Small gyms and keen home riders want a stationary exercise bike that is braked by air, so that it answers a harder push at once and needs no mains supply. People of very different height and strength share it. Each must be able to fit it to themselves without tools, and to change how hard it is at the same cadence without stopping. It stands indoors on uneven floors, gets sweat on it, runs for several hours a day, and is rolled aside by one person. A display shows time and cadence.

The maker builds welded steel fitness equipment. It will not pay for press tools for steel sheet, and each bike is put together by one person with hand tools.

| Need | Target or limit |
|---|---|
| Rider | up to 140 kg, seated or standing on one pedal |
| Handlebar | 900 N down, shared by the two grips |
| Hardest setting | at least 300 W at 90 rpm |
| Saddle adjustment | at least 200 mm in height, 80 mm fore and aft |
| Handlebar adjustment | at least 80 mm in height, 50 mm fore and aft |
| Floor space, at any setting | 1,600 x 650 mm |
| Mass | 65 kg at most |
| Guards | a test finger 12 mm thick and 80 mm long touches no fan or drive part |
| Must accept | pedals with 9/16 inch x 20 threads; a saddle with a 22 mm clamp; two 74 mm bottles |
| Volume | 3,000 a year |
| Cost | 600 euros ex works |

**Design reasoning**

**What the rider does to it**

A 140 kg rider weighs about 1,400 N. Three cases follow: 1,400 N on the saddle at its highest and rearmost, 1,400 N on one level pedal, and 900 N on the grips. The program lists 1,570 N and 1,000 N, which is 11 to 12% above these.

Air drag takes power with the cube of speed, so 300 W at 90 rpm is mostly a question of how fast the fan turns.

**Getting enough drag**

I choose four blades, 76 mm wide and reaching 285 mm from the axis. Turned nearly face-on at 1,040 rpm (109 rad/s), with a drag coefficient of 1.2, they take ½ × 1.2 × 1.2 × 0.076 × (0.285⁴ − 0.115⁴) × 109³ ≈ 455 W. Air that swirls with the blades will lower this, so the margin is wanted.

That speed needs a step-up of 11.56. Two equal belt stages of 102 to 30 teeth give it: (102/30)² = 11.56.

| Choice | Alternative | Why it loses |
|---|---|---|
| Two belt stages | One stage | Even with a 22-tooth small pulley, the large one needs 254 teeth of 8 mm pitch. Its radius is 323 mm, and the crank is 308 mm above the floor |
| Blades that change pitch | A shutter on the inlet | A closed fan still stirs the air inside, so the light end is uncertain |
| Fan ahead of the cranks | The same fan as far behind them | The shroud would end 945 mm behind the crank and the handlebar up to 768 mm ahead: 1,713 mm, over the limit |
| Sprung pins for saddle and handlebar height | Friction clamps | 100 N on an 85 mm lever gives about 2.6 kN and some 900 N of grip; the saddle's post must hold 1,330 N and the handlebar's 856 N |

**A frame round a 640 mm shroud**

The fan hangs between the legs of a fork bent from one flat-oval tube, 100 x 40 x 2 mm. The same tube makes both stabilizers, the seat tube and the head tube. The sloping main tube has a 3 mm wall. Sharing one section serves the cost target. Two 5 mm plates tie the seat and main tubes together and carry the shells of the crankshaft and the intermediate shaft.

The feet stand 246 mm to each side and the pedals end at 210 mm, so standing on a pedal can't tip the bike sideways. With the saddle fully up and back, the rider sits about 78 mm behind the rear feet. The bike's own 579 N balances that if it acts 189 mm ahead of those feet. The crank is 306 mm ahead of them and the fan 931 mm.

**Turning spinning blades from a still lever**

The lever swings 55 degrees. Through a rod and a rocker it slides a collar 22.9 mm along the fan's axle. A ball bearing passes the push to a spinning collector, whose four links turn the blades together, from 15 to about 85 degrees off edge-on.

Five disc springs in series press the lever's friction washers with 660 N. At a friction coefficient of 0.3, the hold is at most 2 × 0.3 × 660 × 8.8 mm = 3.5 N·m, or 28 N at the knob's 125 mm. The spinning blades' own pull on the lever must still be worked out against this.

**Posts that fit everyone**

The saddle post has 12 holes at 22 mm. The pin's 16 mm body bridges the gap from tube to post: 1,330 N × 23.4 mm / 402 mm³ = 77 MPa. The handlebar's post has five holes at the same pitch and a pin of its own. A screw clamp would allow finer steps, but its 900 N of grip leaves no margin over the 856 N along the post, and the bar could drop under the rider. The pin takes 856 × 23.4 / 402 = 50 MPa, and it ends 22 mm behind the post's middle, where the sensor's cord runs. Both fore-and-aft slides need finer steps and carry less along their length, so screw clamps hold them. Each clamp presses a hexagonal tube into the opposite corner of its plastic guides, which also takes out the play.

**Cranks and shafts**

A pedal load puts 238 N·m on the crankshaft's tapered square. With bending, the stress at the crank's inner face is about 300 MPa. Mild steel would yield, so the shaft is 42CrMo4. A one-way clutch on the intermediate shaft lets the fan coast.

**Making 3,000 a year**

| Pieces | Material | Process, and what it asks |
|---|---|---|
| Frame tubes, fork, handlebar | S235; S355 for main tube, riser and bar | sawn, bent, coped, welded, painted; generous bend radii |
| Plates, most lugs, arms | S235, S355 | laser-cut, some folded; no press tools |
| Posts and slides | S235, zinc plated | rolled hexagon, seam-welded; 2 mm inside radius |
| Shafts; pull pin and fan axle | 42CrMo4; C45 | turned; reliefs between bearing seats |
| Cranks | 42CrMo4 | forged in one pair of dies for both sides; 7 degrees of draft |
| Large pulleys | PA6-GF30 | one moulding used twice, bore milled |
| Hub, carriers, small pulleys | aluminium 6061 | turned, milled or extruded |
| Blades | aluminium 5052, 3 mm | laser-cut |
| Shrouds, side covers, bottle holder | polypropylene | moulded; 3 mm walls, vents open along the pull |
| Console, hub covers | ABS | moulded |

Bearings, belts, clutch, rod ends, clamp levers, saddle, pedals, wheels, feet and the display are bought.

**One person, hand tools**

1. Weld and paint the frame; bolt on the stabilizers.
2. Fit both shafts with their pulleys, then the first belt and its idler.
3. Build the fan on the bench and close its shrouds round it, with the second belt already on its pulley.
4. Slide the fan into the fork's open slots from the front and tension the belt with the axle's tugs.
5. Fit lever, rod and hub covers, then side covers, cranks and pedals.
6. Fit posts, slides, saddle, handlebar and console.

**Check against the brief**

| Target | Verdict |
|---|---|
| 140 kg rider | Not met by the first belt, as below; the rest to be tested. The saddle post takes 1,400 × 230 / 3,000 = 107 MPa in bending at a pin hole; pin and crankshaft as above |
| 900 N on the grips | To be tested. With the hands at the bar's forward tips, the slide takes 900 × 397 / 2,550 = 140 MPa, and the post 900 × 380 / 3,000 = 114 MPa at a pin hole; pin as above |
| 300 W at 90 rpm | To be tested; estimate 455 W in still air |
| Saddle adjustment, 200 and 80 mm | Met: 230 mm in height, 109 mm fore and aft |
| Handlebar adjustment, 80 and 50 mm | Met: 4 × 22 × cos 18° = 84 mm in height, 57 mm fore and aft |
| Floor space, 1,600 x 650 mm | Met: 1,453 x 565 mm with the saddle fully up and back |
| Mass, 65 kg | Met: 59.0 kg as drawn, which leaves 6 kg for the wider first belt and its pulleys |
| Guards | To be tested; the side panels' front edges as below. Slots are 6 and 8 mm in the shrouds and 9 mm in the side covers. The pitch rod's slot is wider, with a collar of the shroud behind it |
| Pedals, saddle, bottles | Met: 9/16 inch threads, 22 mm stub, 76 mm cradles |
| Cost, 600 euros | Not costed. Shared tube, one crank forging and repeated pulleys serve it; parts, tooling and labour must be summed before release |
| Several hours a day | Not shown: fatigue at shafts, welds and pin holes, and the life of belts, bearings and clutch, have to be calculated |
| Time and cadence | Sensor and display are drawn; the console's circuit and program are still to be designed |
| Rolled aside by one person | Front wheels and a rear handle serve it. The lift, like the balance against tipping backwards, awaits the bike's centre of mass |
| Uneven floor, sweat | Four screw feet level it; paint and zinc need a corrosion test |

**Trade-offs and open risks**

- A rider standing on a pedal can pull the first belt with 238 N·m / 0.130 m = 1,830 N, more than a 15 mm rubber belt should carry in steady work. It is a wearing part, but a rider could fall when it snaps: it must be a wider belt, rated for this pull, whose pulleys will set the right cover further out, and perhaps the cranks.
- The guards flex. I estimate that 30 N on a side panel's front edge opens a 12 mm gap where a short lug leaves it unbacked, and such a gap lets the test finger in. So a 4 mm lug on the fork's leg backs the whole edge. Its longer arm sags by 30 × 186³ / (3 × 210,000 × 128) = 2.4 mm, which keeps the gap to 7.5 + 2.4 = 9.9 mm. The first mouldings still need the test finger.
- The pinned saddle post keeps 0.25 mm of play, and the saddle may rock by some 3 mm at the top setting. The handlebar's post keeps the same play.
- There is no flywheel, so the stroke is less even at high pitch.
- The console counts crank turns only. It can't show power, because it doesn't know the blades' pitch.

**Open points**

Not yet in the model that follows, and holding up its release:

- first belt, its pulleys and the right cover
- the console's circuit and program

design.py (build123d, millimetres) builds the pieces and their assembly, and ends with product, the parts list, where each made piece names the folder of its shop programs. Its other words: bodies: what moves as one, the first standing still; joins: how the copies of a body hold; joints: a tree, each at 0 in the pose drawn; stops: copies that meet at the end of a range; loops: pins that close a linkage; couples: gears, screws, belts and cables; springs: their two ends; cables: drawn only; order: each copy with the way it comes from, and how far; show: about six seconds of the product at work; along: threaded on before the wire is fixed; seat: steadied by a rider; carries: the load of its use; yearly: how many are made in a year; spec: the ratings, loads, sizes and flows of such a product. Part 1 of 4:

FILE: design.py
"""Air-resistance exercise bike with a variable-pitch fan. The rider faces +x; the right side is -y."""
from functools import cache
from math import asin, atan2, cos, degrees, hypot, pi, radians, sin, sqrt, tan

from build123d import *


# Frame. Raked places are (ahead, y, up) in axes that lean back with the seat tube and the fork.
RAKE, MAIN_LEAN, COVER_DIP = 18, 45, 5
OVAL, TUBE_WALL, MAIN_WALL = (100, 40), 2, 3
CRANK_Z, REAR_X, FRONT_X = 308, -306, 666
STAB_LENGTH, STAB_Z, FOOT_Y, BOLT_Y = 550, 40, 246, 91
PLATE_T, DECK_Z = 6, 66
REAR_FOLD, REAR_PLATE_W, REAR_LIP = ([62, 20], [(-45, 20)]), 224, 32
FRONT_FOLD, FRONT_PLATE_W, FRONT_LIP = ([64, 14.2, 28], [(-45, 20), (45, 8)]), 244, 34
SEAT_N, SEAT_TOP, PIN_UP, RIB_D, RIB_LENGTH, RIB_TOP = 68, 704, 631, 16, 200, -24
FORK_N, FORK_R, FORK_BEND, FORK_FOOT = 622, 97, 447, -152
HEAD_FOOT, HEAD_TOP, BAR_PIN_UP, MAIN_END = 554, 767, 687, 582
HEAD_SEAT = (101.6, 562.7, 19.5)  # length, height and corner of the head tube's seat on the fork
HANDLE_D, HANDLE_Y, HANDLE_REACH = 22, 125, 124
BOW_D, BOW_Y, BOW_REACH, BOW_RISE = 28, 211, 130, 15
WHEEL_D, WHEEL_W, WHEEL_X, WHEEL_Y, WHEEL_Z, LUG_T = 64, 24, 888, 145, 62, 5
DRIVE_T = 5
DRIVE_OUTLINE = [(-140, 190), (-117, 168), (-30, 228, 40), (188, 54), (452, 54), (452, 118), (300, 140), (282, 290), (96, 478), (68, 480), (0, 385), (-40, 430), (-90, 414), (-58, 290)]
DRIVE_WINDOW = [(75, 235), (200, 100), (262, 100), (255, 185)]

# Posts and slides
POST_W, POST_FLAT, SLIDE_AF, SOCKET_BORE, HEX_WALL, HEX_BEND, SLIDE_PLAY, POST_PLAY = 30, 40, 38, 46, 2.5, 2, 0.5, 0.25
SEAT_Z, SEAT_PITCH, SEAT_DOWN, SEAT_UP = 896, 22, 5, 6
HOUSING_X, HOUSING_LENGTH, SEAT_SLIDE_X, SEAT_SLIDE_LENGTH = -362, 207, -407, 313
STUB_X, STUB_D, STUB_FOOT, STUB_TOP, STUB_SLOT, SEAT_BOSS_X = -256, 22, 12, 62, (-324, -193), -315
BAR_Z, BAR_DOWN, BAR_PITCH, BAR_SLIDE_X, BAR_SLIDE_LENGTH, STOP_X = 1076, 4, 10, 273, 244, 500  # BAR_DOWN counts steps of SEAT_PITCH; BAR_PITCH is for the reach scale
SOCKET_X, SOCKET_LENGTH, SOCKET_T, SOCKET_BOSS_X = 388, 86, 2, 431
COLLAR_LIP, COLLAR_DEPTH, GLIDE_HEIGHT, SLEEVE_LIP, SLEEVE_DEPTH, CAP_T = 4, 25, 20, 5, 20, 3
NUB_D, NUB_Z, CAP_NUB_Z, COLLAR_NUB_X, GLIDE_PIN, CABLE_IN_X, CABLE_X = 6, 16, 7, 28, (12, 12), 311, 502
NUBS = {"seat housing": (90, -90), "socket": (-30, -30), "seat slide": (90, 90), "bar slide": (90, 90)}  # where the plugs' barbs face, rear and front
BLOCK_D, BLOCK_SUNK, BLOCK_SCREW, VEE_RISE, TICK = 14, 10, 6, 4, (1.5, 0.5)
PIN_D, PIN_BODY, PIN_STROKE, RETAINER_T, RETAINER_R = 12, 16, 9, 2, 13.25

# Handlebar, about the middle of its cross bar
BAR_AT, BAR_D, BAR_WALL, BAR_BEND = (404, 0, 1139), 28, 2, 56
BAR_HALF = [(0, 80, 0), (0, 208, -20), (181, 208, 5), (310, 208, 76)]
DROP_AT, DROP_FLARE, DROP_POINTS = 146, 21, [(0, 0), (28, -74), (-83, -168), (-140, -160)]
LOOP_Y, LOOP_KNEE, LOOP_RISE, LOOP_REACH = 62, (156, 11), 30, 80
RISER, STEM, STEM_X, STEM_LEAN = (25, 45), (20, 30), 448, 22
TAB_T, TAB_HOLE, CRADLE_R, CRADLE_Y, CRADLE_DROP = 4, (26, 11), 38, 62, 64
CONSOLE_AT, CONSOLE_TILT, CONSOLE_SIZE, CONSOLE_SEAM, CONSOLE_H = (538, 0, 1214), 33, (190, 158), 14, 34
CONSOLE_SCREWS, CONSOLE_PLATE = [(x, y) for x in (-45, 41) for y in (-42, 42)], (138, 104, 5)
WINDOW_X, WINDOW, BOARD_EDGES, BOARD_Z, BOARD_T, CELL_X = 12, (118, 60), (-54, 50, -49, 49), 8, 1.6, 72
DOOR_SCREWS, COUPLER, LEAD_HOLE = [(CELL_X, y) for y in (-34, 34)], (6, 30), 6.4
LEAD_SLACK = (60, 0, 24)  # from its bush on the slide, the console's lead hangs in a bow that takes up the handlebar's reach
PLUGS = {"cells": (40, 14), "sensor": (-12, -20), "display": (20, -20), "key": (-42, 20), "USB": (-42, -20)}

# Drive by two toothed belts of 8 mm pitch, 1056 and 1392 long
BIG_TEETH, SMALL_TEETH, BELT_PITCH, BELT_BACK, GUIDE_T = 102, 30, 8, 2.6, 2
GROOVE_DEPTH, GROOVE_R, GROOVE_FLARE, TIP_R = 3.6, 2.65, 7, 1  # ISO 13050 H8M
BIG_R, SMALL_R = (round(n * BELT_PITCH / 2 / pi - 0.69, 1) for n in (BIG_TEETH, SMALL_TEETH))
LAY_XZ, SENSOR_R, SENSOR_ANGLE = (230, 254), 75, -30
IDLER_XZ, IDLER_D, IDLER_OUT, IDLER_WAY, IDLER_LUG, IDLER_SCREW = (180, 331), 70, 60, 70, 32, 45
SHAFT_D, SHOULDER_D, SHELL_D, SHELL_FAR, SHELL_NEAR, SEAT_D, CLIP_GROOVE = 25, 30, 60, -45, 34, 47.04, (23.9, 1.3)  # for 6005 bearings
PULLEY_Z, PULLEY_W, PULLEY_WEB, BOLT_R, BELT_MID = 43, 19, 4.5, 40, 53.5
FLANGE_BORE, SPIGOT_D, SPIGOT_LENGTH, LIMITER_D, RIM_D = 27, 42, 8, 10, 80
SMALL_Z, SMALL_RIM, FREEWHEEL, KEY, SHAFT_KEY_R, PULLEY_KEY_R = 46, 2.5, (52, 15), (8, 5), 9.5, 24
CRANK, CRANK_MID, CRANK_BOSS, CRANK_IN, CRANK_EYE, CRANK_RECESS, CRANK_FLOOR, CRANK_BEVEL = 170, 94, 14, 22, 10, 26, 3, 4.5
SQUARE, TAPER, TAPER_GRIP, SHAFT_END, TAPER_LENGTH, RUN_OUT = 18, 2, 0.04, 95, 27, 7  # the square at its tip, degrees a side, and the interference when drawn up
PEDAL_THREAD = (14.29, 1.27)  # 9/16 inch x 20

# Places are (ahead, up, out to the right) from the fan's centre. Fan and pitch control
FAN_N, FAN_UP, FAN_R, BLADE_W, BLADE_T, BLADE_START = 718, 186, 285, 76, 3, 15
HUB_FLAT, HUB_HALF, SPINDLE_D, SPINDLE_LENGTH, WASHER_T, ROOT_R, CARRIER_LENGTH, CARRIER_BACK = 30, 18, 12, 61, 1.6, 33, 58.5, 10
PIN_R, PIN_START, LINK, LINK_T, LINK_OFFSET, DRIVE_PINS = 20, -35, 44, 2.5, 18, [(-15, 25), (15, -25)]
BLADE_SCREWS = [(x, r) for x in (-16, 16) for r in (25, 46)]
DROPOUT_Z, DROPOUT_NOSE, AXLE_END, AXLE_LEFT, AXLE_FLATS, HUB_SCREW_Y, TUG_T, TUG_STUD = 94, 28, 116, 84, 8, 52, 2, (22, 46)
ROCKER_UP, ROCKER_OUT, ROCKER_ARM, ROCKER_START, COLLAR_TRAVEL = -45, 70.5, 90, -14, 22.9
LEVER_N, LEVER_UP, LEVER_REACH, LEVER_ARM, LEVER_START, LEVER_SWING = 692, 578, 125, 66, 10, 55
LEVER_LUG, LEVER_END, ARM_T, ARM_Z, ARM_FOLD = 15, 62, 4, 56, ([18, 20, 22], [(45, 4), (-45, 4)])
LUG_SIZE, LUG_MITRE, STOP_D, STOP_R, LONG_W, DISCS, DISC_PITCH = (14, 18, 21), 35, 8, 22, 15, 5, 1  # the lug reaches up, down and ahead
GRIP_D, GRIP_Z, KNOB_Z, KNOB_SCREWS = 18, (24, 128), (56, 140), (78, 110)

# Covers. Rows are (out from the middle, radius at the rear, half height at the front).
WALL = 3
COVER_ROWS, COVER_ROOM = [(0, 186, 186), (41, 185, 185), (74, 153, 183), (77, 148, 180)], [(0, 183, 183), (40, 182, 182), (72.5, 150.5, 180), (74, 147.5, 178.5)]
COVER_OUT, FIELD_OUT, DISH_OUT, COVER_FRONT, PANEL_HALF = 77, 72, 66, 587, 146
PANEL_SCREWS = [(x, 136, COVER_OUT) for x in (14, 224, 440)] + [(x, -136, COVER_OUT) for x in (14, 282, 556)] + [(7, y, DISH_OUT) for y in (-70, -26, 26, 70)]
COVER_RIBS, PANEL_RIB = [(118, 60), (175, 64)], 450  # behind the louvres; the covers' as (from the main tube, out)
COVER_WELLS = [(83, 469), (-117, 190), (315, 78), (434, 102)]
COVER_HOLE = 6.5  # wide, for the moulding's shrinkage and its growth with heat
LIP_OUT, LIP_FOOT, LIP_T = FORK_R - OVAL[1] / 2 - 2, -129, 3.8  # the covers' front lip, just inside the fork
PANEL_LUG_AT, PANEL_LUG, PANEL_LUG_T, PANEL_FOOT = (-155, -50, 63), (24, 104, 208, 47, 44), 4, (15, 10)  # from the fan's centre; its blade's width and reach up and down, its tongue's end and width; its foot's width and thickness
FENCE_AHEAD, FENCE_END, FENCE_OUT = (-50.4, -48), 283, 78  # the shrouds' rib, under the nose of the fork's leg
SHROUD_R, SHROUD_OUT, GRILLE_R, GRILLE_OUT, EYE_R = 320, 70, 250, 67, 76
EYE_RIM, EYE_DRAFT, EAR_HALF, EAR_FOOT, EAR_IN, EAR_OUT = 84, 5, 12, 17, HUB_SCREW_Y - 10, DROPOUT_Z + PLATE_T + WALL  # the shrouds' collar and its ears, under the hub covers
RIM_WELLS, WELL_R, RIM_BOSS, TAB_UP, TAB_PITCH, TAB_AHEAD = (-56, 4, 64), 305, 11, 231, 50, -100
DRUM_R, DRUM_OUT, LEFT_DRUM_OUT, BOX_OUT, BOX_TOP, BOX_DRAFT = 85, 146, 134, 203, 97, 1.5
BULGE_AT, BULGE_R, BULGE_OUT, BULGE_BEVEL = (-52, 2), 76, 176, 12
LID_T, LID_SCREWS = 2, [(-76, 128), (-76, 144), (-4, 88), (-4, 120)]


def polar(r, angle):
    return Vector(r * cos(radians(angle)), r * sin(radians(angle)))


def slope(angle):
    return tan(radians(angle))


def corner(across):
    """From the middle of a hexagon to its sharp corner."""
    return across / sqrt(3)


def facing(point, way):
    return Location(Plane(point, z_dir=way))


def within(place, point):
    return (place * Pos(point)).position


def heading(place, way=(0, 0, 1)):
    return within(place, way) - place.position


SIDE, FLIP, ALONG, RAKED = Rot(90, 0, 0), Rot(180, 0, 0), Rot(0, 90, 0), Rot(0, -RAKE, 0)
BOTH, SIDES = (Location(), FLIP), (1, -1)
MAIN = Pos(0, 0, CRANK_Z) * Rot(0, MAIN_LEAN, 0)
SEAT, FORK = RAKED * Pos(SEAT_N, 0, 0), RAKED * Pos(FORK_N, 0, 0)
AXLE, LAY = Pos(0, 0, CRANK_Z) * SIDE, Pos(LAY_XZ[0], 0, LAY_XZ[1]) * SIDE
COVER = AXLE * Rot(0, 0, -COVER_DIP)
FAN, LEVER = RAKED * Pos(FAN_N, 0, FAN_UP) * SIDE, RAKED * Pos(LEVER_N, 0, LEVER_UP) * SIDE
REAR_PLATE, FRONT_PLATE = Pos(REAR_X - REAR_LIP, 0, DECK_Z - PLATE_T), Pos(FRONT_X + FRONT_LIP, 0, DECK_Z - PLATE_T) * Rot(0, 0, 180)
BOW = Pos(FRONT_X + 30, 0, STAB_Z) * Rot(0, -BOW_RISE, 0)
BAR, CONSOLE = Pos(BAR_AT), Pos(CONSOLE_AT) * Rot(0, -CONSOLE_TILT, 0)
LOOP = BAR * Pos(LOOP_KNEE[0], 0, LOOP_KNEE[1]) * Rot(0, -LOOP_RISE, 0) * Pos(LOOP_REACH, 0, 0)
STEM_FOOT = Pos(STEM_X, 0, BAR_Z) * Rot(0, STEM_LEAN, 0)
SKEW = 90 - MAIN_LEAN - RAKE  # how far the main tube is off square to the seat and head tubes
NOSE, FLANK = OVAL[0] / 2, OVAL[1] / 2
FORK_FRONT, APEX = FORK_N + NOSE - FAN_N, FORK_BEND + FORK_R + FLANK
DRIVE_OUT, RIDGE = FLANK + DRIVE_T, POST_FLAT / 2 + corner(POST_W) / 2
HOUSING_AF, SOCKET_AF, SLIDE_BORE = SOCKET_BORE + 2 * HEX_WALL, SOCKET_BORE + 2 * SOCKET_T, SLIDE_AF - 2 * HEX_WALL
HEX_R = HEX_BEND + HEX_WALL
CREST = corner(SLIDE_AF - 2 * HEX_R) + HEX_R
SEAT_FOOT = (CRANK_Z * sin(radians(MAIN_LEAN)) + NOSE) / cos(radians(SKEW)) + SEAT_N * slope(SKEW)
SEAT_GLIDE, BAR_GLIDE = SEAT_FOOT + 47.6 * slope(SKEW) + SEAT_DOWN * SEAT_PITCH, APEX + BAR_DOWN * SEAT_PITCH
SEAT_HEAD, BAR_HEAD = ((z - n * sin(radians(RAKE))) / cos(radians(RAKE)) for z, n in ((SEAT_Z, SEAT_N), (BAR_Z, FORK_N)))
SENSOR = polar(SENSOR_R, SENSOR_ANGLE)
BLADE_PIN = polar(PIN_R, PIN_START)
COLLECTOR_Z = sqrt(LINK**2 - (LINK_OFFSET - BLADE_PIN.X) ** 2) - BLADE_PIN.Y
COLLAR_STOP, COLLAR_END = round(COLLECTOR_Z - 9.5 - COLLAR_TRAVEL, 1), round(DROPOUT_Z - 1 - COLLECTOR_Z, 1)  # the collar stays 1 mm off the dropout
STOP_PIN = polar(STOP_R, -degrees(asin((LONG_W + STOP_D) / 2 / STOP_R)))
SOCKET_SUNK = BLOCK_SUNK + corner(HOUSING_AF) - corner(SOCKET_AF)
SHORT_BLOCK = corner(HOUSING_AF) + BLOCK_SUNK - corner(SLIDE_AF)
SHIFT_Z = ROCKER_OUT + ROCKER_UP * slope(ROCKER_START)
ROCKER_LUG = FAN * Location(Plane((FORK_FRONT + PLATE_T, ROCKER_UP, ROCKER_OUT), (0, 0, 1), (-1, 0, 0)))
ROCKER = ROCKER_LUG * Pos(0, 0, -PLATE_T - 0.1) * Rot(0, 0, ROCKER_START)
JOGGLE = ARM_FOLD[0][1] * sin(pi / 4) + (2 * ARM_FOLD[1][0][1] + ARM_T) * (1 - cos(pi / 4))
SHORT_ARM = LEVER * Rot(0, 0, LEVER_START - 90) * Pos(5, 0, ARM_Z)
TOP_EYE, LOW_EYE = SHORT_ARM * Pos(LEVER_ARM - 5, 0, JOGGLE + ARM_T), ROCKER * Pos(ROCKER_ARM, 0, PLATE_T)
TOP_BALL, LOW_BALL = (within(RAKED.inverse() * eye, (0, 0, 9)) for eye in (TOP_EYE, LOW_EYE))
LID = Location(Plane((0, BOX_TOP, SHROUD_OUT + 1), (1, 0, 0), (0, 1, slope(BOX_DRAFT))))

# Turned pieces, as lengths (diameter, from, to): the outside, the bores and the grooves
FREEWHEEL_Z = SHELL_FAR - CLIP_GROOVE[1] - FREEWHEEL[1], SHELL_FAR - CLIP_GROOVE[1]
CLIP_SEATS = [(CLIP_GROOVE[0], z - CLIP_GROOVE[1], z) for z in (FREEWHEEL_Z[0], SHELL_FAR)]
SHELL = [(SHELL_D, SHELL_FAR, SHELL_NEAR)], [(SEAT_D, SHELL_FAR, SHELL_FAR + 12), (42, SHELL_FAR + 12, SHELL_NEAR - 12), (SEAT_D, SHELL_NEAR - 12, SHELL_NEAR)], []
JOURNAL = [(SHAFT_D + 0.01, SHELL_FAR, SHELL_NEAR), (SHOULDER_D, SHELL_NEAR, PULLEY_Z - PLATE_T), (FLANGE_BORE - 0.03, PULLEY_Z - PLATE_T, 56)]
RELIEF = (SHAFT_D - 0.15, SHELL_FAR + 13, SHELL_NEAR - 13)  # each bearing is tight on its own seat only
CRANKSHAFT = [(SHAFT_D - 0.04, -SHAFT_END, SHELL_FAR), *JOURNAL, (SHAFT_D - 0.04, JOURNAL[-1][2], SHAFT_END)], [], [CLIP_SEATS[1], RELIEF]
LAYSHAFT = [(SHAFT_D - 0.04, -65, SHELL_FAR), *JOURNAL], [], [*CLIP_SEATS, RELIEF]
FLANGE = [(SPIGOT_D - 0.06, -SPIGOT_LENGTH, 0), (2 * BOLT_R + 20, 0, PLATE_T)], [(FLANGE_BORE, -SPIGOT_LENGTH, PLATE_T)], []
SPINDLE = [(SPINDLE_D, 0, SPINDLE_LENGTH)], [(8.2, 0, SPINDLE_LENGTH)], []
FAN_AXLE = [(10, -AXLE_END, -AXLE_LEFT), (14.98, -AXLE_LEFT, HUB_HALF), (18, HUB_HALF, COLLAR_STOP), (16, COLLAR_STOP, DROPOUT_Z), (10, DROPOUT_Z, AXLE_END)], [], [(14.3, -65.1, -64)]
HUB = [(FREEWHEEL[0], -64, GUIDE_T - SMALL_Z), (58, GUIDE_T - SMALL_Z, -HUB_HALF), (70, -HUB_HALF, HUB_HALF)], [(27.98, -64, -57), (24, -57, HUB_HALF - 7), (27.98, HUB_HALF - 7, HUB_HALF)], []
SMALL_PULLEY = [(2 * SMALL_R, 0, PULLEY_W - SMALL_RIM), (RIM_D, PULLEY_W - SMALL_RIM, PULLEY_W)], [(FREEWHEEL[0] - 0.02, 0, PULLEY_W)], []
COLLECTOR_BORES = [(42, -8, -6), (47.03, -6, 6)]
SHIFT_COLLAR = [(25, -9.5, 6), (31, 6, 10), (40, 10, COLLAR_END)], [(16.1, -9.5, COLLAR_END)], [(CLIP_GROOVE[0], -6 - CLIP_GROOVE[1], -6)]
CLAMP_BOSS, CLAMP_THREAD = ([(30, -6.5, 26)], [(BLOCK_D + 0.5, -6.5, 26)], []), (16, 8, 26)
PIN_BOSS = [(35, -9, 32)], [(PIN_BODY + 0.2, -9, 6), (18.2, 6, 32)], []
PULL_PIN = [(PIN_D, -28, -20), (PIN_BODY, -20, 6), (18, 6, 11), (12, 11, 32 - PIN_STROKE), (10, 32 - PIN_STROKE, 60)], [], []
LEVER_BOSS = [(25, LEVER_LUG + 1, LEVER_END)], [(12, LEVER_LUG + 1, LEVER_END)], []
PITCHES = {4: 0.7, 5: 0.8, 6: 1, 8: 1.25, 10: 1.5, 12: 1.75}


def hole(at, along, d, depth, **more):
    return {"at": list(at), "along": list(along), "d": d, "depth": depth, **more}


def tapped(at, along, size, length):
    pitch = PITCHES[size]
    return hole(at, along, round(size - pitch, 1), round(length + 3 * pitch, 1), tap=size, tap_depth=length)


def nub_holes(name, across, length, deep):
    return [hole(polar(across / 2, a) + Z * z, -polar(1, a), NUB_D + 0.5, 9) for a, z in zip(NUBS[name], (deep, length - deep))]


def collar_hole(top):
    return hole((COLLAR_NUB_X, FLANK, top + COLLAR_NUB_Z), -Y, NUB_D + 0.5, 5)


def glide_hole(z):
    return hole((GLIDE_PIN[0], -FLANK, z), Y, 6, 44)


COLLAR_NUB_Z = -NUB_Z - COLLAR_NUB_X * slope(RAKE)
X, Y, Z = Vector(1, 0, 0), Vector(0, 1, 0), Vector(0, 0, 1)
QUARTERS = [Rot(0, 0, 90 * k) * Rot(-90, 0, 0) for k in range(4)]  # z runs out along a blade
CARRIER_PIN = polar(PIN_R, PIN_START - BLADE_START)
TAB_SCREWS = [(TAB_AHEAD, s * TAB_UP + t * TAB_PITCH / 2) for s in SIDES for t in SIDES]
FOOT_HOLES = [hole((0, -FLANK, s * FOOT_Y), Y, 18, 8) for s in SIDES]
HOLES = {
    "rear stabilizer": FOOT_HOLES + [hole((0, FLANK, s * BOLT_Y), -Y, 18, 8) for s in SIDES] + [hole((-NOSE, 0, s * HANDLE_Y), X, HANDLE_D, 16) for s in SIDES],
    "front stabilizer": FOOT_HOLES + [hole((0, FLANK, s * BOLT_Y), -Y, 16, 47) for s in SIDES],
    "thread bush": [hole((0, 0, 0), Z, 6.8, 41, tap=8, tap_depth=24)],
    "main tube": [hole((NOSE, 0, 60), -X, 8, 8), hole(within(MAIN.inverse(), (COVER_WELLS[1][0], -FLANK, COVER_WELLS[1][1])), Y, 7, 44)],  # for the cable, and room for the cover screws' tips
    "seat tube": [hole((-NOSE, 0, PIN_UP), X, PIN_BODY + 0.5, 12), collar_hole(SEAT_TOP)],
    "head tube": [hole((-NOSE, 0, BAR_PIN_UP), X, PIN_BODY + 0.5, 12), collar_hole(HEAD_TOP)],
    "fork": [hole((x + FAN_N - FORK_N, s * (FORK_R + FLANK), y + FAN_UP), Y * -s, 3.3, 5) for x, y in TAB_SCREWS for s in SIDES] + [hole((-NOSE, 0, APEX - FLANK), X, 16, 10), hole((0, 0, APEX), -Z, 16, 9)],
    "seat rib": [tapped((0, 0, 0), -Z, 5, 12)],
    "drive plate": [tapped((x, z, DRIVE_T), -Z, 5, 7) for x, z in COVER_WELLS] + [tapped(SENSOR + Vector(0, CRANK_Z, DRIVE_T), -Z, 8, 8)],
    "dropout": [tapped((0, s * HUB_SCREW_Y, PLATE_T), -Z, 5, 8) for s in SIDES],
    "rocker lug": [tapped((0, 0, PLATE_T), -Z, 8, 9)],

    "idler lug": [tapped((0, 0, PLATE_T), -Z, 8, 9)],
    "lever lug": [tapped((0, LEVER_LUG, 0), -Y, 10, 2 * LEVER_LUG + 3), hole((-STOP_PIN.Y, -LEVER_LUG, STOP_PIN.X), Y, STOP_D - 0.2, 2 * LEVER_LUG + 4, ream=STOP_D - 0.03)],
    "pin boss": [tapped(polar(RETAINER_R, 120 * k) + Z * 32, -Z, 4, 11) for k in range(3)],
    "seat post": [hole((-RIDGE, 0, PIN_UP + k * SEAT_PITCH - SEAT_HEAD), X, PIN_D + 1, 12) for k in range(-SEAT_UP, SEAT_DOWN + 1)] + [glide_hole(SEAT_GLIDE + GLIDE_PIN[1] - SEAT_HEAD)],
    "bar post": [hole((-RIDGE, 0, BAR_PIN_UP + k * SEAT_PITCH - BAR_HEAD), X, PIN_D + 1, 12) for k in range(BAR_DOWN + 1)] + [glide_hole(BAR_GLIDE + GLIDE_PIN[1] - BAR_HEAD)],
    "glide": [glide_hole(GLIDE_HEIGHT - GLIDE_PIN[1])],

    "seat housing": [hole((corner(HOUSING_AF), 0, SEAT_BOSS_X - HOUSING_X), -X, BLOCK_D + 0.5, 17), hole((0, HOUSING_AF / 2, STUB_X - HOUSING_X), -Y, 9, 7), *nub_holes("seat housing", HOUSING_AF, HOUSING_LENGTH, NUB_Z)],
    "seat slide": [hole((0, SLIDE_AF / 2, STUB_X - SEAT_SLIDE_X), -Y, 6, 42), hole((0, -SLIDE_AF / 2, 20), Y, 7, 9), *nub_holes("seat slide", SLIDE_AF, SEAT_SLIDE_LENGTH, CAP_NUB_Z)],
    "stub": [hole((0, STUB_D / 2, 0), -Y, 6, 25)],
    "bar slide": [tapped((corner(SLIDE_AF), 0, STOP_X - BAR_SLIDE_X), -X, 5, 10.5), hole((corner(SLIDE_AF), 0, CABLE_IN_X - BAR_SLIDE_X), -X, 8, 13), hole((-corner(SLIDE_AF), 0, CABLE_X - BAR_SLIDE_X), X, 8, 12), *nub_holes("bar slide", SLIDE_AF, BAR_SLIDE_LENGTH, CAP_NUB_Z)],
    "socket": [hole(polar(corner(SOCKET_AF), 60) + Z * (SOCKET_BOSS_X - SOCKET_X), -polar(1, 60), BLOCK_D + 0.5, 15), *nub_holes("socket", SOCKET_AF, SOCKET_LENGTH, NUB_Z)],
    **{f"{name} boss": [tapped((0, -15, sunk - BLOCK_SCREW), Y, 4, 10)] for name, sunk in (("slide", BLOCK_SUNK), ("socket", SOCKET_SUNK))},
    "riser": [hole((0, -RISER[1] / 2, z), Y, 6, 5) for z in (24, 46)],
    "flange": [tapped(polar(BOLT_R, 60 * k) + Z * PLATE_T, -Z, 6, 8) for k in range(6)],
    "crankshaft": [tapped((0, 0, s * SHAFT_END), Z * -s, 8, 17) for s in SIDES],
    "small pulley": [tapped((SMALL_R - GROOVE_DEPTH + 1, 0, 9), -X, 4, 8)],
    "hub": [tapped(within(q, Z * HUB_FLAT), heading(q, -Z), 8, 21) for q in QUARTERS] + [hole((*at, HUB_HALF), -Z, 5.8, 17, ream=5.97) for at in DRIVE_PINS],
    "collector": [tapped(within(q, (LINK_OFFSET, 0, HUB_FLAT)), heading(q, -Z), 5, 8.5) for q in QUARTERS] + [hole((*at, 6), -Z, 5.8, 18, ream=6.1) for at in DRIVE_PINS],
    "shift collar": [hole((-20, 0, SHIFT_Z - COLLECTOR_Z), X, 5.8, 16, ream=5.97)],
    "carrier": [tapped((x, CARRIER_BACK, r), -Y, 5, 9) for x, r in BLADE_SCREWS] + [hole((0, 0, 0), Z, SPINDLE_D + 1.5, CARRIER_LENGTH + 7, ream=SPINDLE_D + 2), hole(CARRIER_PIN, Z, 5.8, 14.5, ream=5.97)],
    "link": [hole((0, 0, LINK_T), -Z, 5.8, 6, ream=6.1), hole((LINK, 0, LINK_T), -Z, 6.8, 6, ream=7.1)],
    "rocker": [hole((0, 0, PLATE_T), -Z, 9.8, 11, ream=10.1), tapped((ROCKER_ARM, 0, PLATE_T), -Z, 10, 9.5)],
    "short arm": [hole((LEVER_ARM - 5, 0, JOGGLE + ARM_T), -Z, 10.2, 8)],
    "grip bar": [tapped((-GRIP_D / 2, 0, z), X, 5, 10) for z in KNOB_SCREWS],
    "right hub cover": [hole(within(LID, (x, SHROUD_OUT + 1 - z, 0)), heading(LID, -Z), 5, 5) for x, z in LID_SCREWS],
}


# Sketches and features that many pieces share

def outline(points, r=0):
    """A polygon with corners of radius r; a point (x, y, r) has its own."""
    with BuildSketch() as s:
        add(Face(Wire.make_polygon([p[:2] for p in points])))
        for p in points:
            if radius := p[2] if len(p) > 2 else r:
                fillet(s.vertices().sort_by_distance(p[:2])[0], radius)
    return upright(s.face())


def upright(face):
    return face if face.normal_at().Z > 0 else -face


def panel(x0, x1, y0, y1, r=0):
    return outline([(x0, y0), (x1, y0), (x1, y1), (x0, y1)], r)


def square(across):
    return panel(-across / 2, across / 2, -across / 2, across / 2)


def disc(d, at=(0, 0)):
    return Pos(at) * Face(Wire.make_circle(d / 2))


def oval(length, width, less=0):
    with BuildSketch() as s:
        SlotOverall(length - 2 * less, width - 2 * less)
    return s.face()


def hexagon(across, r=2, flat=None):
    """Its ridges lie on x; flat stretches its two sides."""
    half = (flat or corner(across)) / 2
    tip = half + corner(across) / 2
    return outline([(tip, 0), (half, across / 2), (-half, across / 2), (-tip, 0), (-half, -across / 2), (half, -across / 2)], r)


def post_shape(less=0, r=2):
    return hexagon(POST_W - 2 * less, r, POST_FLAT - 2 * less * slope(30))


def oval_tube(wall=TUBE_WALL):
    return Face(oval(*OVAL).wire(), [oval(*OVAL, wall).wire()])


def hex_tube(across, wall=HEX_WALL):
    return Face(hexagon(across, HEX_BEND + wall).wire(), [hexagon(across - 2 * wall, HEX_BEND).wire()])


def box_tube(w, h, wall=TUBE_WALL):
    return Face(panel(-w / 2, w / 2, -h / 2, h / 2, 3).wire(), [panel(wall - w / 2, w / 2 - wall, wall - h / 2, h / 2 - wall, 3 - wall).wire()])


def prism(face, z0, z1, draft=0):
    """The face swept from z0 to z1; with draft it narrows on the way."""
    if z1 < z0:
        return prism(face, -z0, -z1, draft).mirror(Plane.XY)
    start = Pos(0, 0, z0) * face
    return Solid.extrude_taper(start, Z * (z1 - z0), draft) if draft else Solid.extrude(start, Z * (z1 - z0))


def rod(d, z0, z1, at=(0, 0), draft=0):
    plane, length = Plane((*tuple(at)[:2], z0), z_dir=Z if z1 > z0 else -Z), abs(z1 - z0)
    return Solid.make_cone(d / 2, d / 2 - length * slope(draft), length, plane) if draft else Solid.make_cylinder(d / 2, length, plane)


def spun(points, r=0):
    """A section of (radius, z) points, turned about z."""
    return Solid.revolve(SIDE * outline(points, r), 360, Axis.Z)


def cut(*tools):
    add(list(tools), mode=Mode.SUBTRACT)


def keep(tool):
    add(tool, mode=Mode.INTERSECT)


def drill(name):
    for h in HOLES[name]:
        place = facing(h["at"], h["along"])
        cut(place * rod(h.get("ream", h["d"]), 0, h["depth"]), *([place * rod(h["tap"], 0, h["tap_depth"])] if "tap" in h else []))


def saw(section, z0, z1, mitre0=0, mitre1=0):
    add(prism(section, z0 - 80, z1 + 80))
    keep(SIDE * prism(outline([(x, z + x * slope(m)) for x, z, m in ((-55, z0, mitre0), (55, z0, mitre0), (55, z1, mitre1), (-55, z1, mitre1))]), -60, 60))


def contour(steps):
    """The (radius, z) corners of turned lengths, with their edges broken."""
    points = []
    for k, (d, z0, z1) in enumerate(steps):
        before, after = steps[k - 1][0] if k else 0, steps[k + 1][0] if k + 1 < len(steps) else 0
        points += [(d / 2 - 0.5, z0), (d / 2, z0 + 0.5)] if d - before > 2 else [(d / 2, z0)]
        points += [(d / 2, z1 - 0.5), (d / 2 - 0.5, z1)] if d - after > 2 else [(d / 2, z1)]
    return points


def turn(steps, bores, grooves):
    add(spun([(0, steps[0][1]), *contour(steps), (0, steps[-1][2])]))
    for d, z0, z1 in bores:
        cut(rod(d, z0, z1))
    for d, z, way in [(bores[0][0], bores[0][1], 1), (bores[-1][0], bores[-1][2], -1)][:len(bores)] if bores else []:
        if d > 20:  # a seat's lead-in
            cut(rod(d + 1, z, z + way, draft=45))
    for d, z0, z1 in grooves:
        cut(spun([(d / 2, z0), (30, z0), (30, z1), (d / 2, z1)]))


def four_flats(across, z0, z1):
    cut(prism(Face(disc(2 * across).wire(), [square(across).wire()]), z0, z1))


def groove(r):
    """The edges of an 8M groove on +x in a pulley of radius r, anticlockwise: a round floor, flared flanks and round tips."""
    flank, normal = polar(1, GROOVE_FLARE), polar(1, GROOVE_FLARE + 90)
    foot = Vector(r - GROOVE_DEPTH + GROOVE_R, 0) + normal * GROOVE_R
    centre = foot + normal * TIP_R
    rise = flank * (sqrt((r - TIP_R) ** 2 - centre.dot(normal) ** 2) - centre.dot(flank))
    up = [foot, foot + rise, (centre + rise).normalized() * r]
    down = [Vector(p.X, -p.Y) for p in up]
    return [Edge.make_tangent_arc(down[2], Z.cross(down[2]), down[1]), Edge.make_line(down[1], down[0]), Edge.make_three_point_arc(down[0], (r - GROOVE_DEPTH, 0), up[0]),
            Edge.make_line(up[0], up[1]), Edge.make_tangent_arc(up[1], flank, up[2])]


def toothed(r, teeth):
    edges = groove(r)
    edges.append(Edge.make_three_point_arc(edges[-1] @ 1, polar(r, 180 / teeth), (edges[0] @ 0).rotate(Axis.Z, 360 / teeth)))
    return upright(Face(Wire([e.rotate(Axis.Z, 360 * k / teeth) for k in range(teeth) for e in edges])))


def fold_line(legs, bends, t, level):
    """The side view of a folded strip, at level above its underside."""
    at, angle, edges = Vector(0, level), 0, []
    for k, leg in enumerate(legs):
        edges.append(Edge.make_line(at, at + polar(leg, angle)))
        at += polar(leg, angle)
        for by, r in bends[k:k + 1]:
            radius = r + t - level if by > 0 else -r - level
            end = at + polar(radius, angle + 90) + polar(radius, angle + by - 90)
            edges.append(Edge.make_tangent_arc(at, polar(1, angle), end))
            at, angle = end, angle + by
    return Wire(edges)


def fold(legs, bends, t, width):
    under, over = fold_line(legs, bends, t, 0), fold_line(legs, bends, t, t)
    side = Face(Wire([*under.edges(), *over.edges(), *(Edge.make_line(under @ k, over @ k) for k in (0, 1))]))
    add(SIDE * prism(side, -width / 2, width / 2))


def route(points, radius):
    with BuildLine() as line:
        FilletPolyline(*points, radius=radius)
    return line.wire()


def bend(path, d, wall=None):
    section = Face(Wire.make_circle(d / 2), [Wire.make_circle(d / 2 - wall)] if wall else [])
    add(Solid.sweep(facing(path @ 0, path % 0) * section, path))


def vee(width=60):
    """A 120 degree notch that sinks to z = 0 from above, along x."""
    return ALONG * prism(outline([(0, 0), (-width / 2 * slope(30), width / 2), (-width / 2 * slope(30), -width / 2)]), -60, 60)


def engrave(ticks, y):
    """Scale ticks (length, lean, z) on the face that looks to the right."""
    cut(*[SIDE * Pos(0, z, 0) * Rot(0, 0, lean) * prism(oval(length + TICK[0], TICK[0]), y - TICK[1], y) for length, lean, z in ticks])


def levelled(shape):
    """Sheared so that its top lies level on a raked tube."""
    return shape.transform_geometry(Matrix([[1, 0, 0, 0], [0, 1, 0, 0], [-slope(RAKE), 0, 1, 0]]))


def nub(half, z, x=0):
    """A ramped barb on a plug's -y face, which snaps into a hole in its tube."""
    return Pos(x, 0, z) * SIDE * rod(NUB_D, half - 1, half + 1).split(Plane((0, 0, half + 0.3), z_dir=(0, -0.1, 1)), Keep.BOTTOM)


def keyseat(floor):
    """Open at the shaft's end."""
    return Pos(floor, 0, FREEWHEEL_Z[1] - 11) * ALONG * oval(22 + KEY[0], KEY[0])


def key(floor, more=0):
    return prism(panel(floor, floor + KEY[1] + more, -KEY[0] / 2, KEY[0] / 2), *FREEWHEEL_Z)


def wells(places, floor, top):
    return [rod(11 + 2 * (top - floor) * slope(1), top, floor + WALL, at, 1) for at in places]


def posts(places, floor, top):
    return [rod(16 + 2 * (top - floor) * slope(1), top, floor, at, 1) for at in places]


def handed(part, side):
    return part if side > 0 else part.mirror(Plane.XY)


# Base

def make_stabilizer(name):
    with BuildPart() as p:
        saw(oval_tube(), -STAB_LENGTH / 2, STAB_LENGTH / 2)
        drill(name)
        if name == "front stabilizer":
            cut(*[facing((30, 0, s * BOW_Y), polar(1, BOW_RISE)) * rod(BOW_D + 0.2, 0, 30) for s in SIDES])
    return p.part


def make_rear_stabilizer():
    return make_stabilizer("rear stabilizer")


def make_front_stabilizer():
    return make_stabilizer("front stabilizer")


def make_end_plate():
    with BuildPart() as p:
        add(prism(oval(*OVAL), 0, TUBE_WALL))
        cut(*[Pos(s * 34, t * FLANK, 0) * Rot(0, 0, 90) * prism(oval(14, 3), 0, TUBE_WALL) for s in SIDES for t in SIDES])  # drains
    return p.part


def make_thread_bush():
    with BuildPart() as p:
        add(rod(18, 0, OVAL[1] - TUBE_WALL))
        drill("thread bush")
    return p.part


def make_crush_tube():
    with BuildPart() as p:
        add(rod(16, 0, OVAL[1]))
        cut(rod(9, 0, OVAL[1]))
    return p.part


def u_path(start, reach, y):
    return route([(start, y), (reach, y), (reach, -y), (start, -y)], BAR_BEND)


def make_handle():
    with BuildPart() as p:
        bend(u_path(20, HANDLE_REACH, HANDLE_Y), HANDLE_D, 1.5)
    return p.part


def make_bow():
    with BuildPart() as p:
        bend(u_path(5, BOW_REACH, BOW_Y), BOW_D, TUBE_WALL)
    return p.part


def make_wheel_lug():
    bow = within(BOW, X * BOW_REACH)
    way = Vector(bow.X - WHEEL_X, bow.Z - WHEEL_Z)
    with BuildPart() as p:
        add(Rot(0, 0, degrees(atan2(way.Y, way.X))) * prism(outline([(-12, -12, 11), (way.length - 4, -12), (way.length - 4, 12), (-12, 12, 11)]), 0, LUG_T))
        cut(rod(BOW_D, 0, LUG_T, way), rod(8.4, 0, LUG_T))
    return p.part


# Frame

def make_rear_plate():
    with BuildPart() as p:
        fold(*REAR_FOLD, PLATE_T, REAR_PLATE_W)
        fillet(p.edges().filter_by(Axis.Z).group_by(Axis.X)[0], 10)
        cut(*[rod(9, 0, PLATE_T, (REAR_LIP, s * BOLT_Y)) for s in SIDES])
    return p.part


def make_front_plate():
    with BuildPart() as p:
        fold(*FRONT_FOLD, PLATE_T, FRONT_PLATE_W)
        cut(*[rod(9, 0, PLATE_T, (FRONT_LIP, s * BOLT_Y)) for s in SIDES])
    return p.part


BASE_SAW = (REAR_X + 30 + (FLANK + PLATE_T) * sqrt(2) - 16, FRONT_X - 64, 45, 0)
MAIN_SAW = ((DECK_Z - CRANK_Z) * sqrt(2), (MAIN_END - CRANK_Z * sin(radians(RAKE))) / cos(radians(SKEW)), MAIN_LEAN, -SKEW)
SEAT_SAW, HEAD_SAW = (SEAT_FOOT, SEAT_TOP, SKEW, -RAKE), (HEAD_FOOT, HEAD_TOP, 0, -RAKE)
FORK_NOTCH = MAIN.inverse() * FORK * Pos(-29.4, 0, APEX - 22) * SIDE * disc(41)
HEAD_COPE = MAIN.inverse() * FORK * Pos(-30, 0, APEX - 20) * disc(40)


def make_base_tube():
    with BuildPart() as p:
        saw(box_tube(20, 40), *BASE_SAW)
    return p.part


def make_main_tube():
    with BuildPart() as p:
        saw(oval_tube(MAIN_WALL), *MAIN_SAW)
        extrude(FORK_NOTCH, 30, both=True, mode=Mode.SUBTRACT)
        extrude(HEAD_COPE, 70, mode=Mode.SUBTRACT)
        cut(SIDE * rod(SHELL_D + 0.2, -30, 30))
        drill("main tube")
    return p.part


def make_seat_tube():
    with BuildPart() as p:
        saw(oval_tube(), *SEAT_SAW)
        drill("seat tube")
    return p.part


def make_seat_rib():
    with BuildPart() as p:
        add(rod(RIB_D, -RIB_LENGTH, 0))
        drill("seat rib")
    return p.part


def head_seat():
    length, top, r = HEAD_SEAT
    return outline([(-length / 2, top - 30), (length / 2, top - 30), (length / 2, top, r), (-length / 2, top, r)])


def make_head_tube():
    with BuildPart() as p:
        saw(oval_tube(), *HEAD_SAW)
        cut(SIDE * prism(head_seat(), -30, 30))
        drill("head tube")
    return p.part


def fork_path():
    left, right = Vector(0, FORK_R, FORK_BEND), Vector(0, -FORK_R, FORK_BEND)
    leg = Z * (FORK_FOOT - FORK_BEND)
    return Wire([Edge.make_line(left + leg, left), Edge.make_three_point_arc(left, Z * (FORK_BEND + FORK_R), right), Edge.make_line(right, right + leg)])


def fork_sole():
    """What is cut off the legs, so that they stand on the front plate."""
    deck = fold_line(*FRONT_FOLD, PLATE_T, PLATE_T)
    corners = [deck @ 1, deck @ 1 + X * 10, deck @ 1 + Vector(10, -70), (0, (deck @ 1).Y - 70), deck @ 0]
    return FORK.inverse() * FRONT_PLATE * SIDE * Face(Wire([*deck.edges(), *Wire.make_polygon(corners, False).edges()]))


def make_fork():
    with BuildPart() as p:
        add(Solid.sweep(Pos(fork_path() @ 0) * oval_tube(), fork_path()))
        extrude(fork_sole(), 130, both=True, mode=Mode.SUBTRACT)
        drill("fork")
    return p.part


def make_drive_plate():
    with BuildPart() as p:
        add(prism(outline(DRIVE_OUTLINE, 8), 0, DRIVE_T))
        cut(prism(outline(DRIVE_WINDOW, 10), 0, DRIVE_T), *[rod(SHELL_D + 0.4, 0, DRIVE_T, at) for at in ((0, CRANK_Z), LAY_XZ)])
        cut(Pos(IDLER_XZ) * Rot(0, 0, IDLER_WAY) * prism(oval(34, 8.4), 0, DRIVE_T))  # the idler slides here to tension the belt
        drill("drive plate")
    return p.part


def make_idler_lug():  # its screw pushes the idler into the belt
    with BuildPart() as p:
        add(prism(outline([(-10, -9), (10, -9), (10, 8, 4), (-10, 8, 4)]), 0, PLATE_T))
        drill("idler lug")
    return p.part


def make_shell():  # the bearings' outer rings slide in and are bonded
    with BuildPart() as p:
        turn(*SHELL)
    return p.part

def make_dropout():  # a tug draws the axle along the slot, to tension the second belt and set the fan square
    top = HUB_SCREW_Y + 10
    with BuildPart() as p:
        add(prism(outline([(FORK_FRONT, -22), (-18, -22, 3), (-12, -top, 6), (12, -top, 6), (DROPOUT_NOSE, -12, 3), (DROPOUT_NOSE, 12, 3), (12, top, 6), (FORK_FRONT, top)]), 0, PLATE_T))
        cut(prism(panel(-10, DROPOUT_NOSE + 5, -AXLE_FLATS / 2 - 0.15, AXLE_FLATS / 2 + 0.15, 1), 0, PLATE_T))
        drill("dropout")
    return p.part


def make_rocker_lug():
    with BuildPart() as p:
        add(prism(panel(-12, 38, -12, 12, 4), 0, PLATE_T))
        drill("rocker lug")
    return p.part


def make_panel_lug():  # it backs the side panel's whole front edge and keeps it off the belt and the blades; flat, so that it serves both sides
    width, up, down, end, tongue = PANEL_LUG
    with BuildPart() as p:
        add(prism(outline([(0, -down, 4), (width, -down, 4), (width, -tongue / 2, 2), (end, -tongue / 2), (end, tongue / 2), (width, tongue / 2, 2), (width, up, 4), (0, up, 4)]), 0, PANEL_LUG_T))
    return p.part


def make_lug_foot():  # welded between the panel lug's tongue and the inside of the fork's leg
    end, tongue = PANEL_LUG[3:]
    with BuildPart() as p:
        add(prism(panel(end - PANEL_FOOT[0], end, -tongue / 2, tongue / 2), 0, PANEL_FOOT[1]))
    return p.part


def nose_cope():
    return Pos(0, 0, -FLANK) * ALONG * disc(OVAL[1])


LUG_FOOT, LUG_COPE = FORK_N + NOSE - LEVER_N, 6.5


def make_lever_lug():
    up, down, ahead = LUG_SIZE
    with BuildPart() as p:
        saw(panel(-up, down, -LEVER_LUG, LEVER_LUG), LUG_FOOT - LUG_COPE, ahead, 0, LUG_MITRE)
        extrude(Pos(0, 0, LUG_FOOT) * nose_cope(), 30, both=True, mode=Mode.SUBTRACT)
        drill("lever lug")
    return p.part

def make_pin_boss():
    with BuildPart() as p:
        turn(*PIN_BOSS)
        extrude(nose_cope(), 30, both=True, mode=Mode.SUBTRACT)
        drill("pin boss")
    return p.part


# Posts and slides

def post_section():
    return Face(post_shape(0, HEX_R).wire(), [post_shape(HEX_WALL, HEX_BEND).wire()])


def post_saw(foot, head, across):
    return foot + WALL - head, (8 - corner(across)) / cos(radians(RAKE)), 0, -RAKE


SEAT_POST_SAW, BAR_POST_SAW = post_saw(SEAT_GLIDE, SEAT_HEAD, HOUSING_AF), post_saw(BAR_GLIDE, BAR_HEAD, SLIDE_AF)
SEAT_TICKS = [(18, -RAKE, SEAT_TOP + 12 + k * SEAT_PITCH - SEAT_HEAD) for k in range(-SEAT_UP, SEAT_DOWN + 1)]
BAR_TICKS = [(18, -RAKE, HEAD_TOP + 6 + k * SEAT_PITCH - BAR_HEAD) for k in range(BAR_DOWN + 1)]
REACH_TICKS = [(14, 0, BAR_SLIDE_LENGTH - 8 - k * BAR_PITCH) for k in range(7)]


def make_seat_post():
    with BuildPart() as p:
        saw(post_section(), *SEAT_POST_SAW)
        cut(RAKED.inverse() * Pos(0, 0, -corner(HOUSING_AF)) * vee())
        drill("seat post")
        engrave(SEAT_TICKS, POST_W / 2)
    return p.part


def make_bar_post():
    with BuildPart() as p:
        saw(post_section(), *BAR_POST_SAW)
        cut(RAKED.inverse() * Pos(0, 0, -corner(SLIDE_AF)) * vee())
        drill("bar post")
        engrave(BAR_TICKS, POST_W / 2)
    return p.part


def stub_slot():
    return Pos(-15, 0, sum(STUB_SLOT) / 2 - HOUSING_X) * Rot(0, -90, 0) * oval(STUB_SLOT[1] - STUB_SLOT[0], STUB_D + 0.6)


def make_seat_housing():
    with BuildPart() as p:
        saw(hex_tube(HOUSING_AF), 0, HOUSING_LENGTH)
        extrude(stub_slot(), 20, mode=Mode.SUBTRACT)
        drill("seat housing")
    return p.part


def make_seat_slide():
    with BuildPart() as p:
        saw(hex_tube(SLIDE_AF), 0, SEAT_SLIDE_LENGTH)
        cut(Pos(0, 0, STUB_X - SEAT_SLIDE_X) * ALONG * rod(STUB_D, -SLIDE_AF, STUB_FOOT))
        drill("seat slide")
    return p.part


def make_bar_slide():
    with BuildPart() as p:
        saw(hex_tube(SLIDE_AF), 0, BAR_SLIDE_LENGTH)
        drill("bar slide")
        engrave(REACH_TICKS, SLIDE_AF / 2)
    return p.part


def make_stub():  # 22 mm, for a standard saddle clamp
    with BuildPart() as p:
        add(rod(STUB_D, -STUB_FOOT, STUB_TOP))
        drill("stub")
    return p.part


def make_slide_boss(name="slide boss"):  # M16 x 1.5
    with BuildPart() as p:
        turn(*CLAMP_BOSS)
        cut(rod(*CLAMP_THREAD), FLIP * vee())
        drill(name)
    return p.part


def make_socket_boss():
    return make_slide_boss("socket boss")


def block_slot(length):
    return Pos(0, 4, BLOCK_SCREW - length) * Rot(-90, 0, 90) * oval(8, 4.4)


def make_block(length):  # a set screw in its slot keeps it from turning and leaves it 2 mm of travel each way
    with BuildPart() as p:
        add(rod(BLOCK_D, -length, VEE_RISE))
        cut(vee())
        extrude(block_slot(length), 4, mode=Mode.SUBTRACT)
    return p.part


def make_short_block():
    return make_block(SHORT_BLOCK)


def make_pull_pin():  # its thick body bridges the gap between the tube and the post
    with BuildPart() as p:
        turn(*PULL_PIN)
    return p.part


def make_retainer():
    with BuildPart() as p:
        add(rod(35, 0, RETAINER_T))
        cut(rod(10.3, 0, RETAINER_T), *[rod(4.4, 0, RETAINER_T, polar(RETAINER_R, 120 * k)) for k in range(3)])
    return p.part


def make_pin_spring():
    with BuildPart() as p:
        add(rod(16, 0, 21))
        cut(rod(13.6, 0, 21))
    return p.part


def collar_bore():
    return prism(post_shape(-POST_PLAY / 2 - 0.26), -COLLAR_DEPTH, COLLAR_LIP + 1, 0.5)


def pockets(z0, z1):
    """The cored-out ends of an oval plug, either side of the post and of the rib that backs its ridge."""
    with BuildSketch() as s:
        add(oval(*OVAL, 4.8))
        add(post_shape(-2.8), mode=Mode.SUBTRACT)
        Rectangle(2 * RIDGE - 10, 50, mode=Mode.SUBTRACT)
        Rectangle(OVAL[0], 2.2, mode=Mode.SUBTRACT)
    return [prism(upright(f), z0, z1, 1) for f in s.faces()]


def make_post_collar():
    with BuildPart() as p:
        add([prism(oval(*OVAL), 0, COLLAR_LIP, 3), prism(oval(*OVAL, TUBE_WALL), 0, -COLLAR_DEPTH, 0.5)])
        cut(collar_bore(), *pockets(-COLLAR_DEPTH, 0))
    return levelled(p.part) + Rot(0, 0, 180) * nub(FLANK - TUBE_WALL, COLLAR_NUB_Z, -COLLAR_NUB_X)


def glide_moulding():
    with BuildPart() as p:
        add(prism(oval(*OVAL, TUBE_WALL + 0.15), 0, GLIDE_HEIGHT, 0.5))
        cut(prism(post_shape(-0.2), 0, GLIDE_HEIGHT - WALL, 0.5), prism(post_shape(5), 0, GLIDE_HEIGHT, 1), *pockets(0, GLIDE_HEIGHT - WALL))
    return p.part


def make_glide():  # pinned to the foot of a post
    with BuildPart() as p:
        add(glide_moulding())
        drill("glide")
    return p.part


def sleeve_bore():
    return prism(hexagon(SLIDE_AF + SLIDE_PLAY + 0.44, 1.5), -SLEEVE_DEPTH, SLEEVE_LIP + 1, 0.5)


def make_sleeve():
    with BuildPart() as p:
        add([prism(hexagon(SOCKET_AF + 1, 5), 0, SLEEVE_LIP, 35), prism(hexagon(SOCKET_BORE), 0, -SLEEVE_DEPTH, 0.5), nub(SOCKET_BORE / 2, -NUB_Z)])
        cut(sleeve_bore())
    return p.part


def make_hex_cap():
    with BuildPart() as p:
        add([prism(hexagon(SLIDE_AF, HEX_R), 0, CAP_T, 5), prism(hexagon(SLIDE_BORE), 0, -11, 0.5), nub(SLIDE_BORE / 2, -CAP_NUB_Z)])
        cut(prism(hexagon(SLIDE_BORE - 4.4, 1), -11, 0, 1))
    return p.part


SEAT_COVER_H, RIB_AT = 74, (NOSE + RIB_D / 2 + 0.3, 0)


def seat_cover_body(wall=0):
    plan = outline([(-56 + wall, wall - 26, 25 - wall), (74 - wall, wall - 26, 14 - wall), (74 - wall, 26 - wall, 14 - wall), (-56 + wall, 26 - wall, 25 - wall)])
    with BuildPart() as p:
        add(prism(plan, WALL - SEAT_COVER_H, WALL - wall, 1))
        fillet(p.faces().sort_by(Axis.Z)[-1].edges(), 4.5 - wall)
    return levelled(p.part)


def seat_cover_waist():
    return levelled(SIDE * prism(outline([(-90, -90), (46, -90), (30, -27, 26), (-90, -27)]), -70, 70))


def seat_cover_room():
    return seat_cover_body(WALL) - posts([RIB_AT], RIB_TOP, -12)


def make_seat_cover():
    with BuildPart() as p:
        add(seat_cover_body())
        cut(seat_cover_room())
        cut(seat_cover_waist(), prism(post_shape(-0.8), -12, 15), *wells([RIB_AT], RIB_TOP, -12), rod(5.5, RIB_TOP, -12, RIB_AT))
    return p.part


# Handlebar

def bar_path():
    return route([*BAR_HALF[::-1], *[(x, -y, z) for x, y, z in BAR_HALF]], BAR_BEND)


def make_bar():
    with BuildPart() as p:
        bend(bar_path(), BAR_D, BAR_WALL)
    return p.part


def bar_cope():
    """The section of the bar, opened out on the side away from the tube that meets it from -y."""
    with BuildSketch() as s:
        Circle(BAR_D / 2)
        add(panel(-22, 22, -5, 22))
    return s.face()


DROP_COPE, LOOP_COPE = Plane.YZ * Rot(0, 0, -90) * bar_cope(), SIDE * Rot(0, 0, 90) * bar_cope()


def make_drop():
    with BuildPart() as p:
        bend(route(DROP_POINTS, BAR_BEND), BAR_D, BAR_WALL)
        extrude(DROP_COPE, 30, both=True, mode=Mode.SUBTRACT)
    return p.part


def loop_path():
    ends = [within(BAR.inverse() * LOOP, p) for p in ((0, LOOP_Y), (LOOP_Y, 0), (0, -LOOP_Y))]
    legs = [route([(0, end.Y, 0), (LOOP_KNEE[0], end.Y, LOOP_KNEE[1]), end], BAR_BEND) for end in ends[::2]]
    return Wire([*legs[0].edges(), Edge.make_three_point_arc(*ends), *legs[1].edges()])


def make_loop():
    with BuildPart() as p:
        bend(loop_path(), BAR_D, BAR_WALL)
        extrude(LOOP_COPE, 90, both=True, mode=Mode.SUBTRACT)
    return p.part


def make_socket():
    with BuildPart() as p:
        saw(hex_tube(SOCKET_AF, SOCKET_T), 0, SOCKET_LENGTH)
        drill("socket")
    return p.part


RISER_SAW = (corner(SOCKET_AF) - 12, BAR_AT[2] - BAR_Z - 7)
STEM_SAW = (corner(SOCKET_AF) - 8) / cos(radians(STEM_LEAN)), (CONSOLE.position - STEM_FOOT.position - heading(CONSOLE) * CONSOLE_PLATE[2]).dot(heading(CONSOLE)) / heading(STEM_FOOT).dot(heading(CONSOLE)), STEM_LEAN, STEM_LEAN + CONSOLE_TILT
RISER_COPE = Pos(0, 0, BAR_AT[2] - BAR_Z) * SIDE * disc(BAR_D)


def make_riser():
    with BuildPart() as p:
        saw(box_tube(*RISER), *RISER_SAW)
        cut(Pos(0, 0, corner(SOCKET_AF)) * FLIP * vee())
        extrude(RISER_COPE, 30, both=True, mode=Mode.SUBTRACT)
        drill("riser")
    return p.part


def make_stem():
    with BuildPart() as p:
        saw(box_tube(*STEM), *STEM_SAW)
        cut(Rot(0, -STEM_LEAN, 0) * Pos(0, 0, corner(SOCKET_AF)) * FLIP * vee())
    return p.part


def make_console_plate():
    length, width, t = CONSOLE_PLATE
    with BuildPart() as p:
        add(prism(panel(52 - length, 52, -width / 2, width / 2, 6), 0, t))
        cut(rod(30, 0, t), *[rod(4.5, 0, t, at) for at in CONSOLE_SCREWS])
    return p.part


def make_holder_tab():
    with BuildPart() as p:
        add(rod(2 * LOOP_Y - BAR_D, 0, TAB_T))
        keep(prism(panel(12, 60, -27, 27, 8), 0, TAB_T))
        cut(*[rod(5.3, 0, TAB_T, (TAB_HOLE[0], s * TAB_HOLE[1])) for s in SIDES])
    return p.part
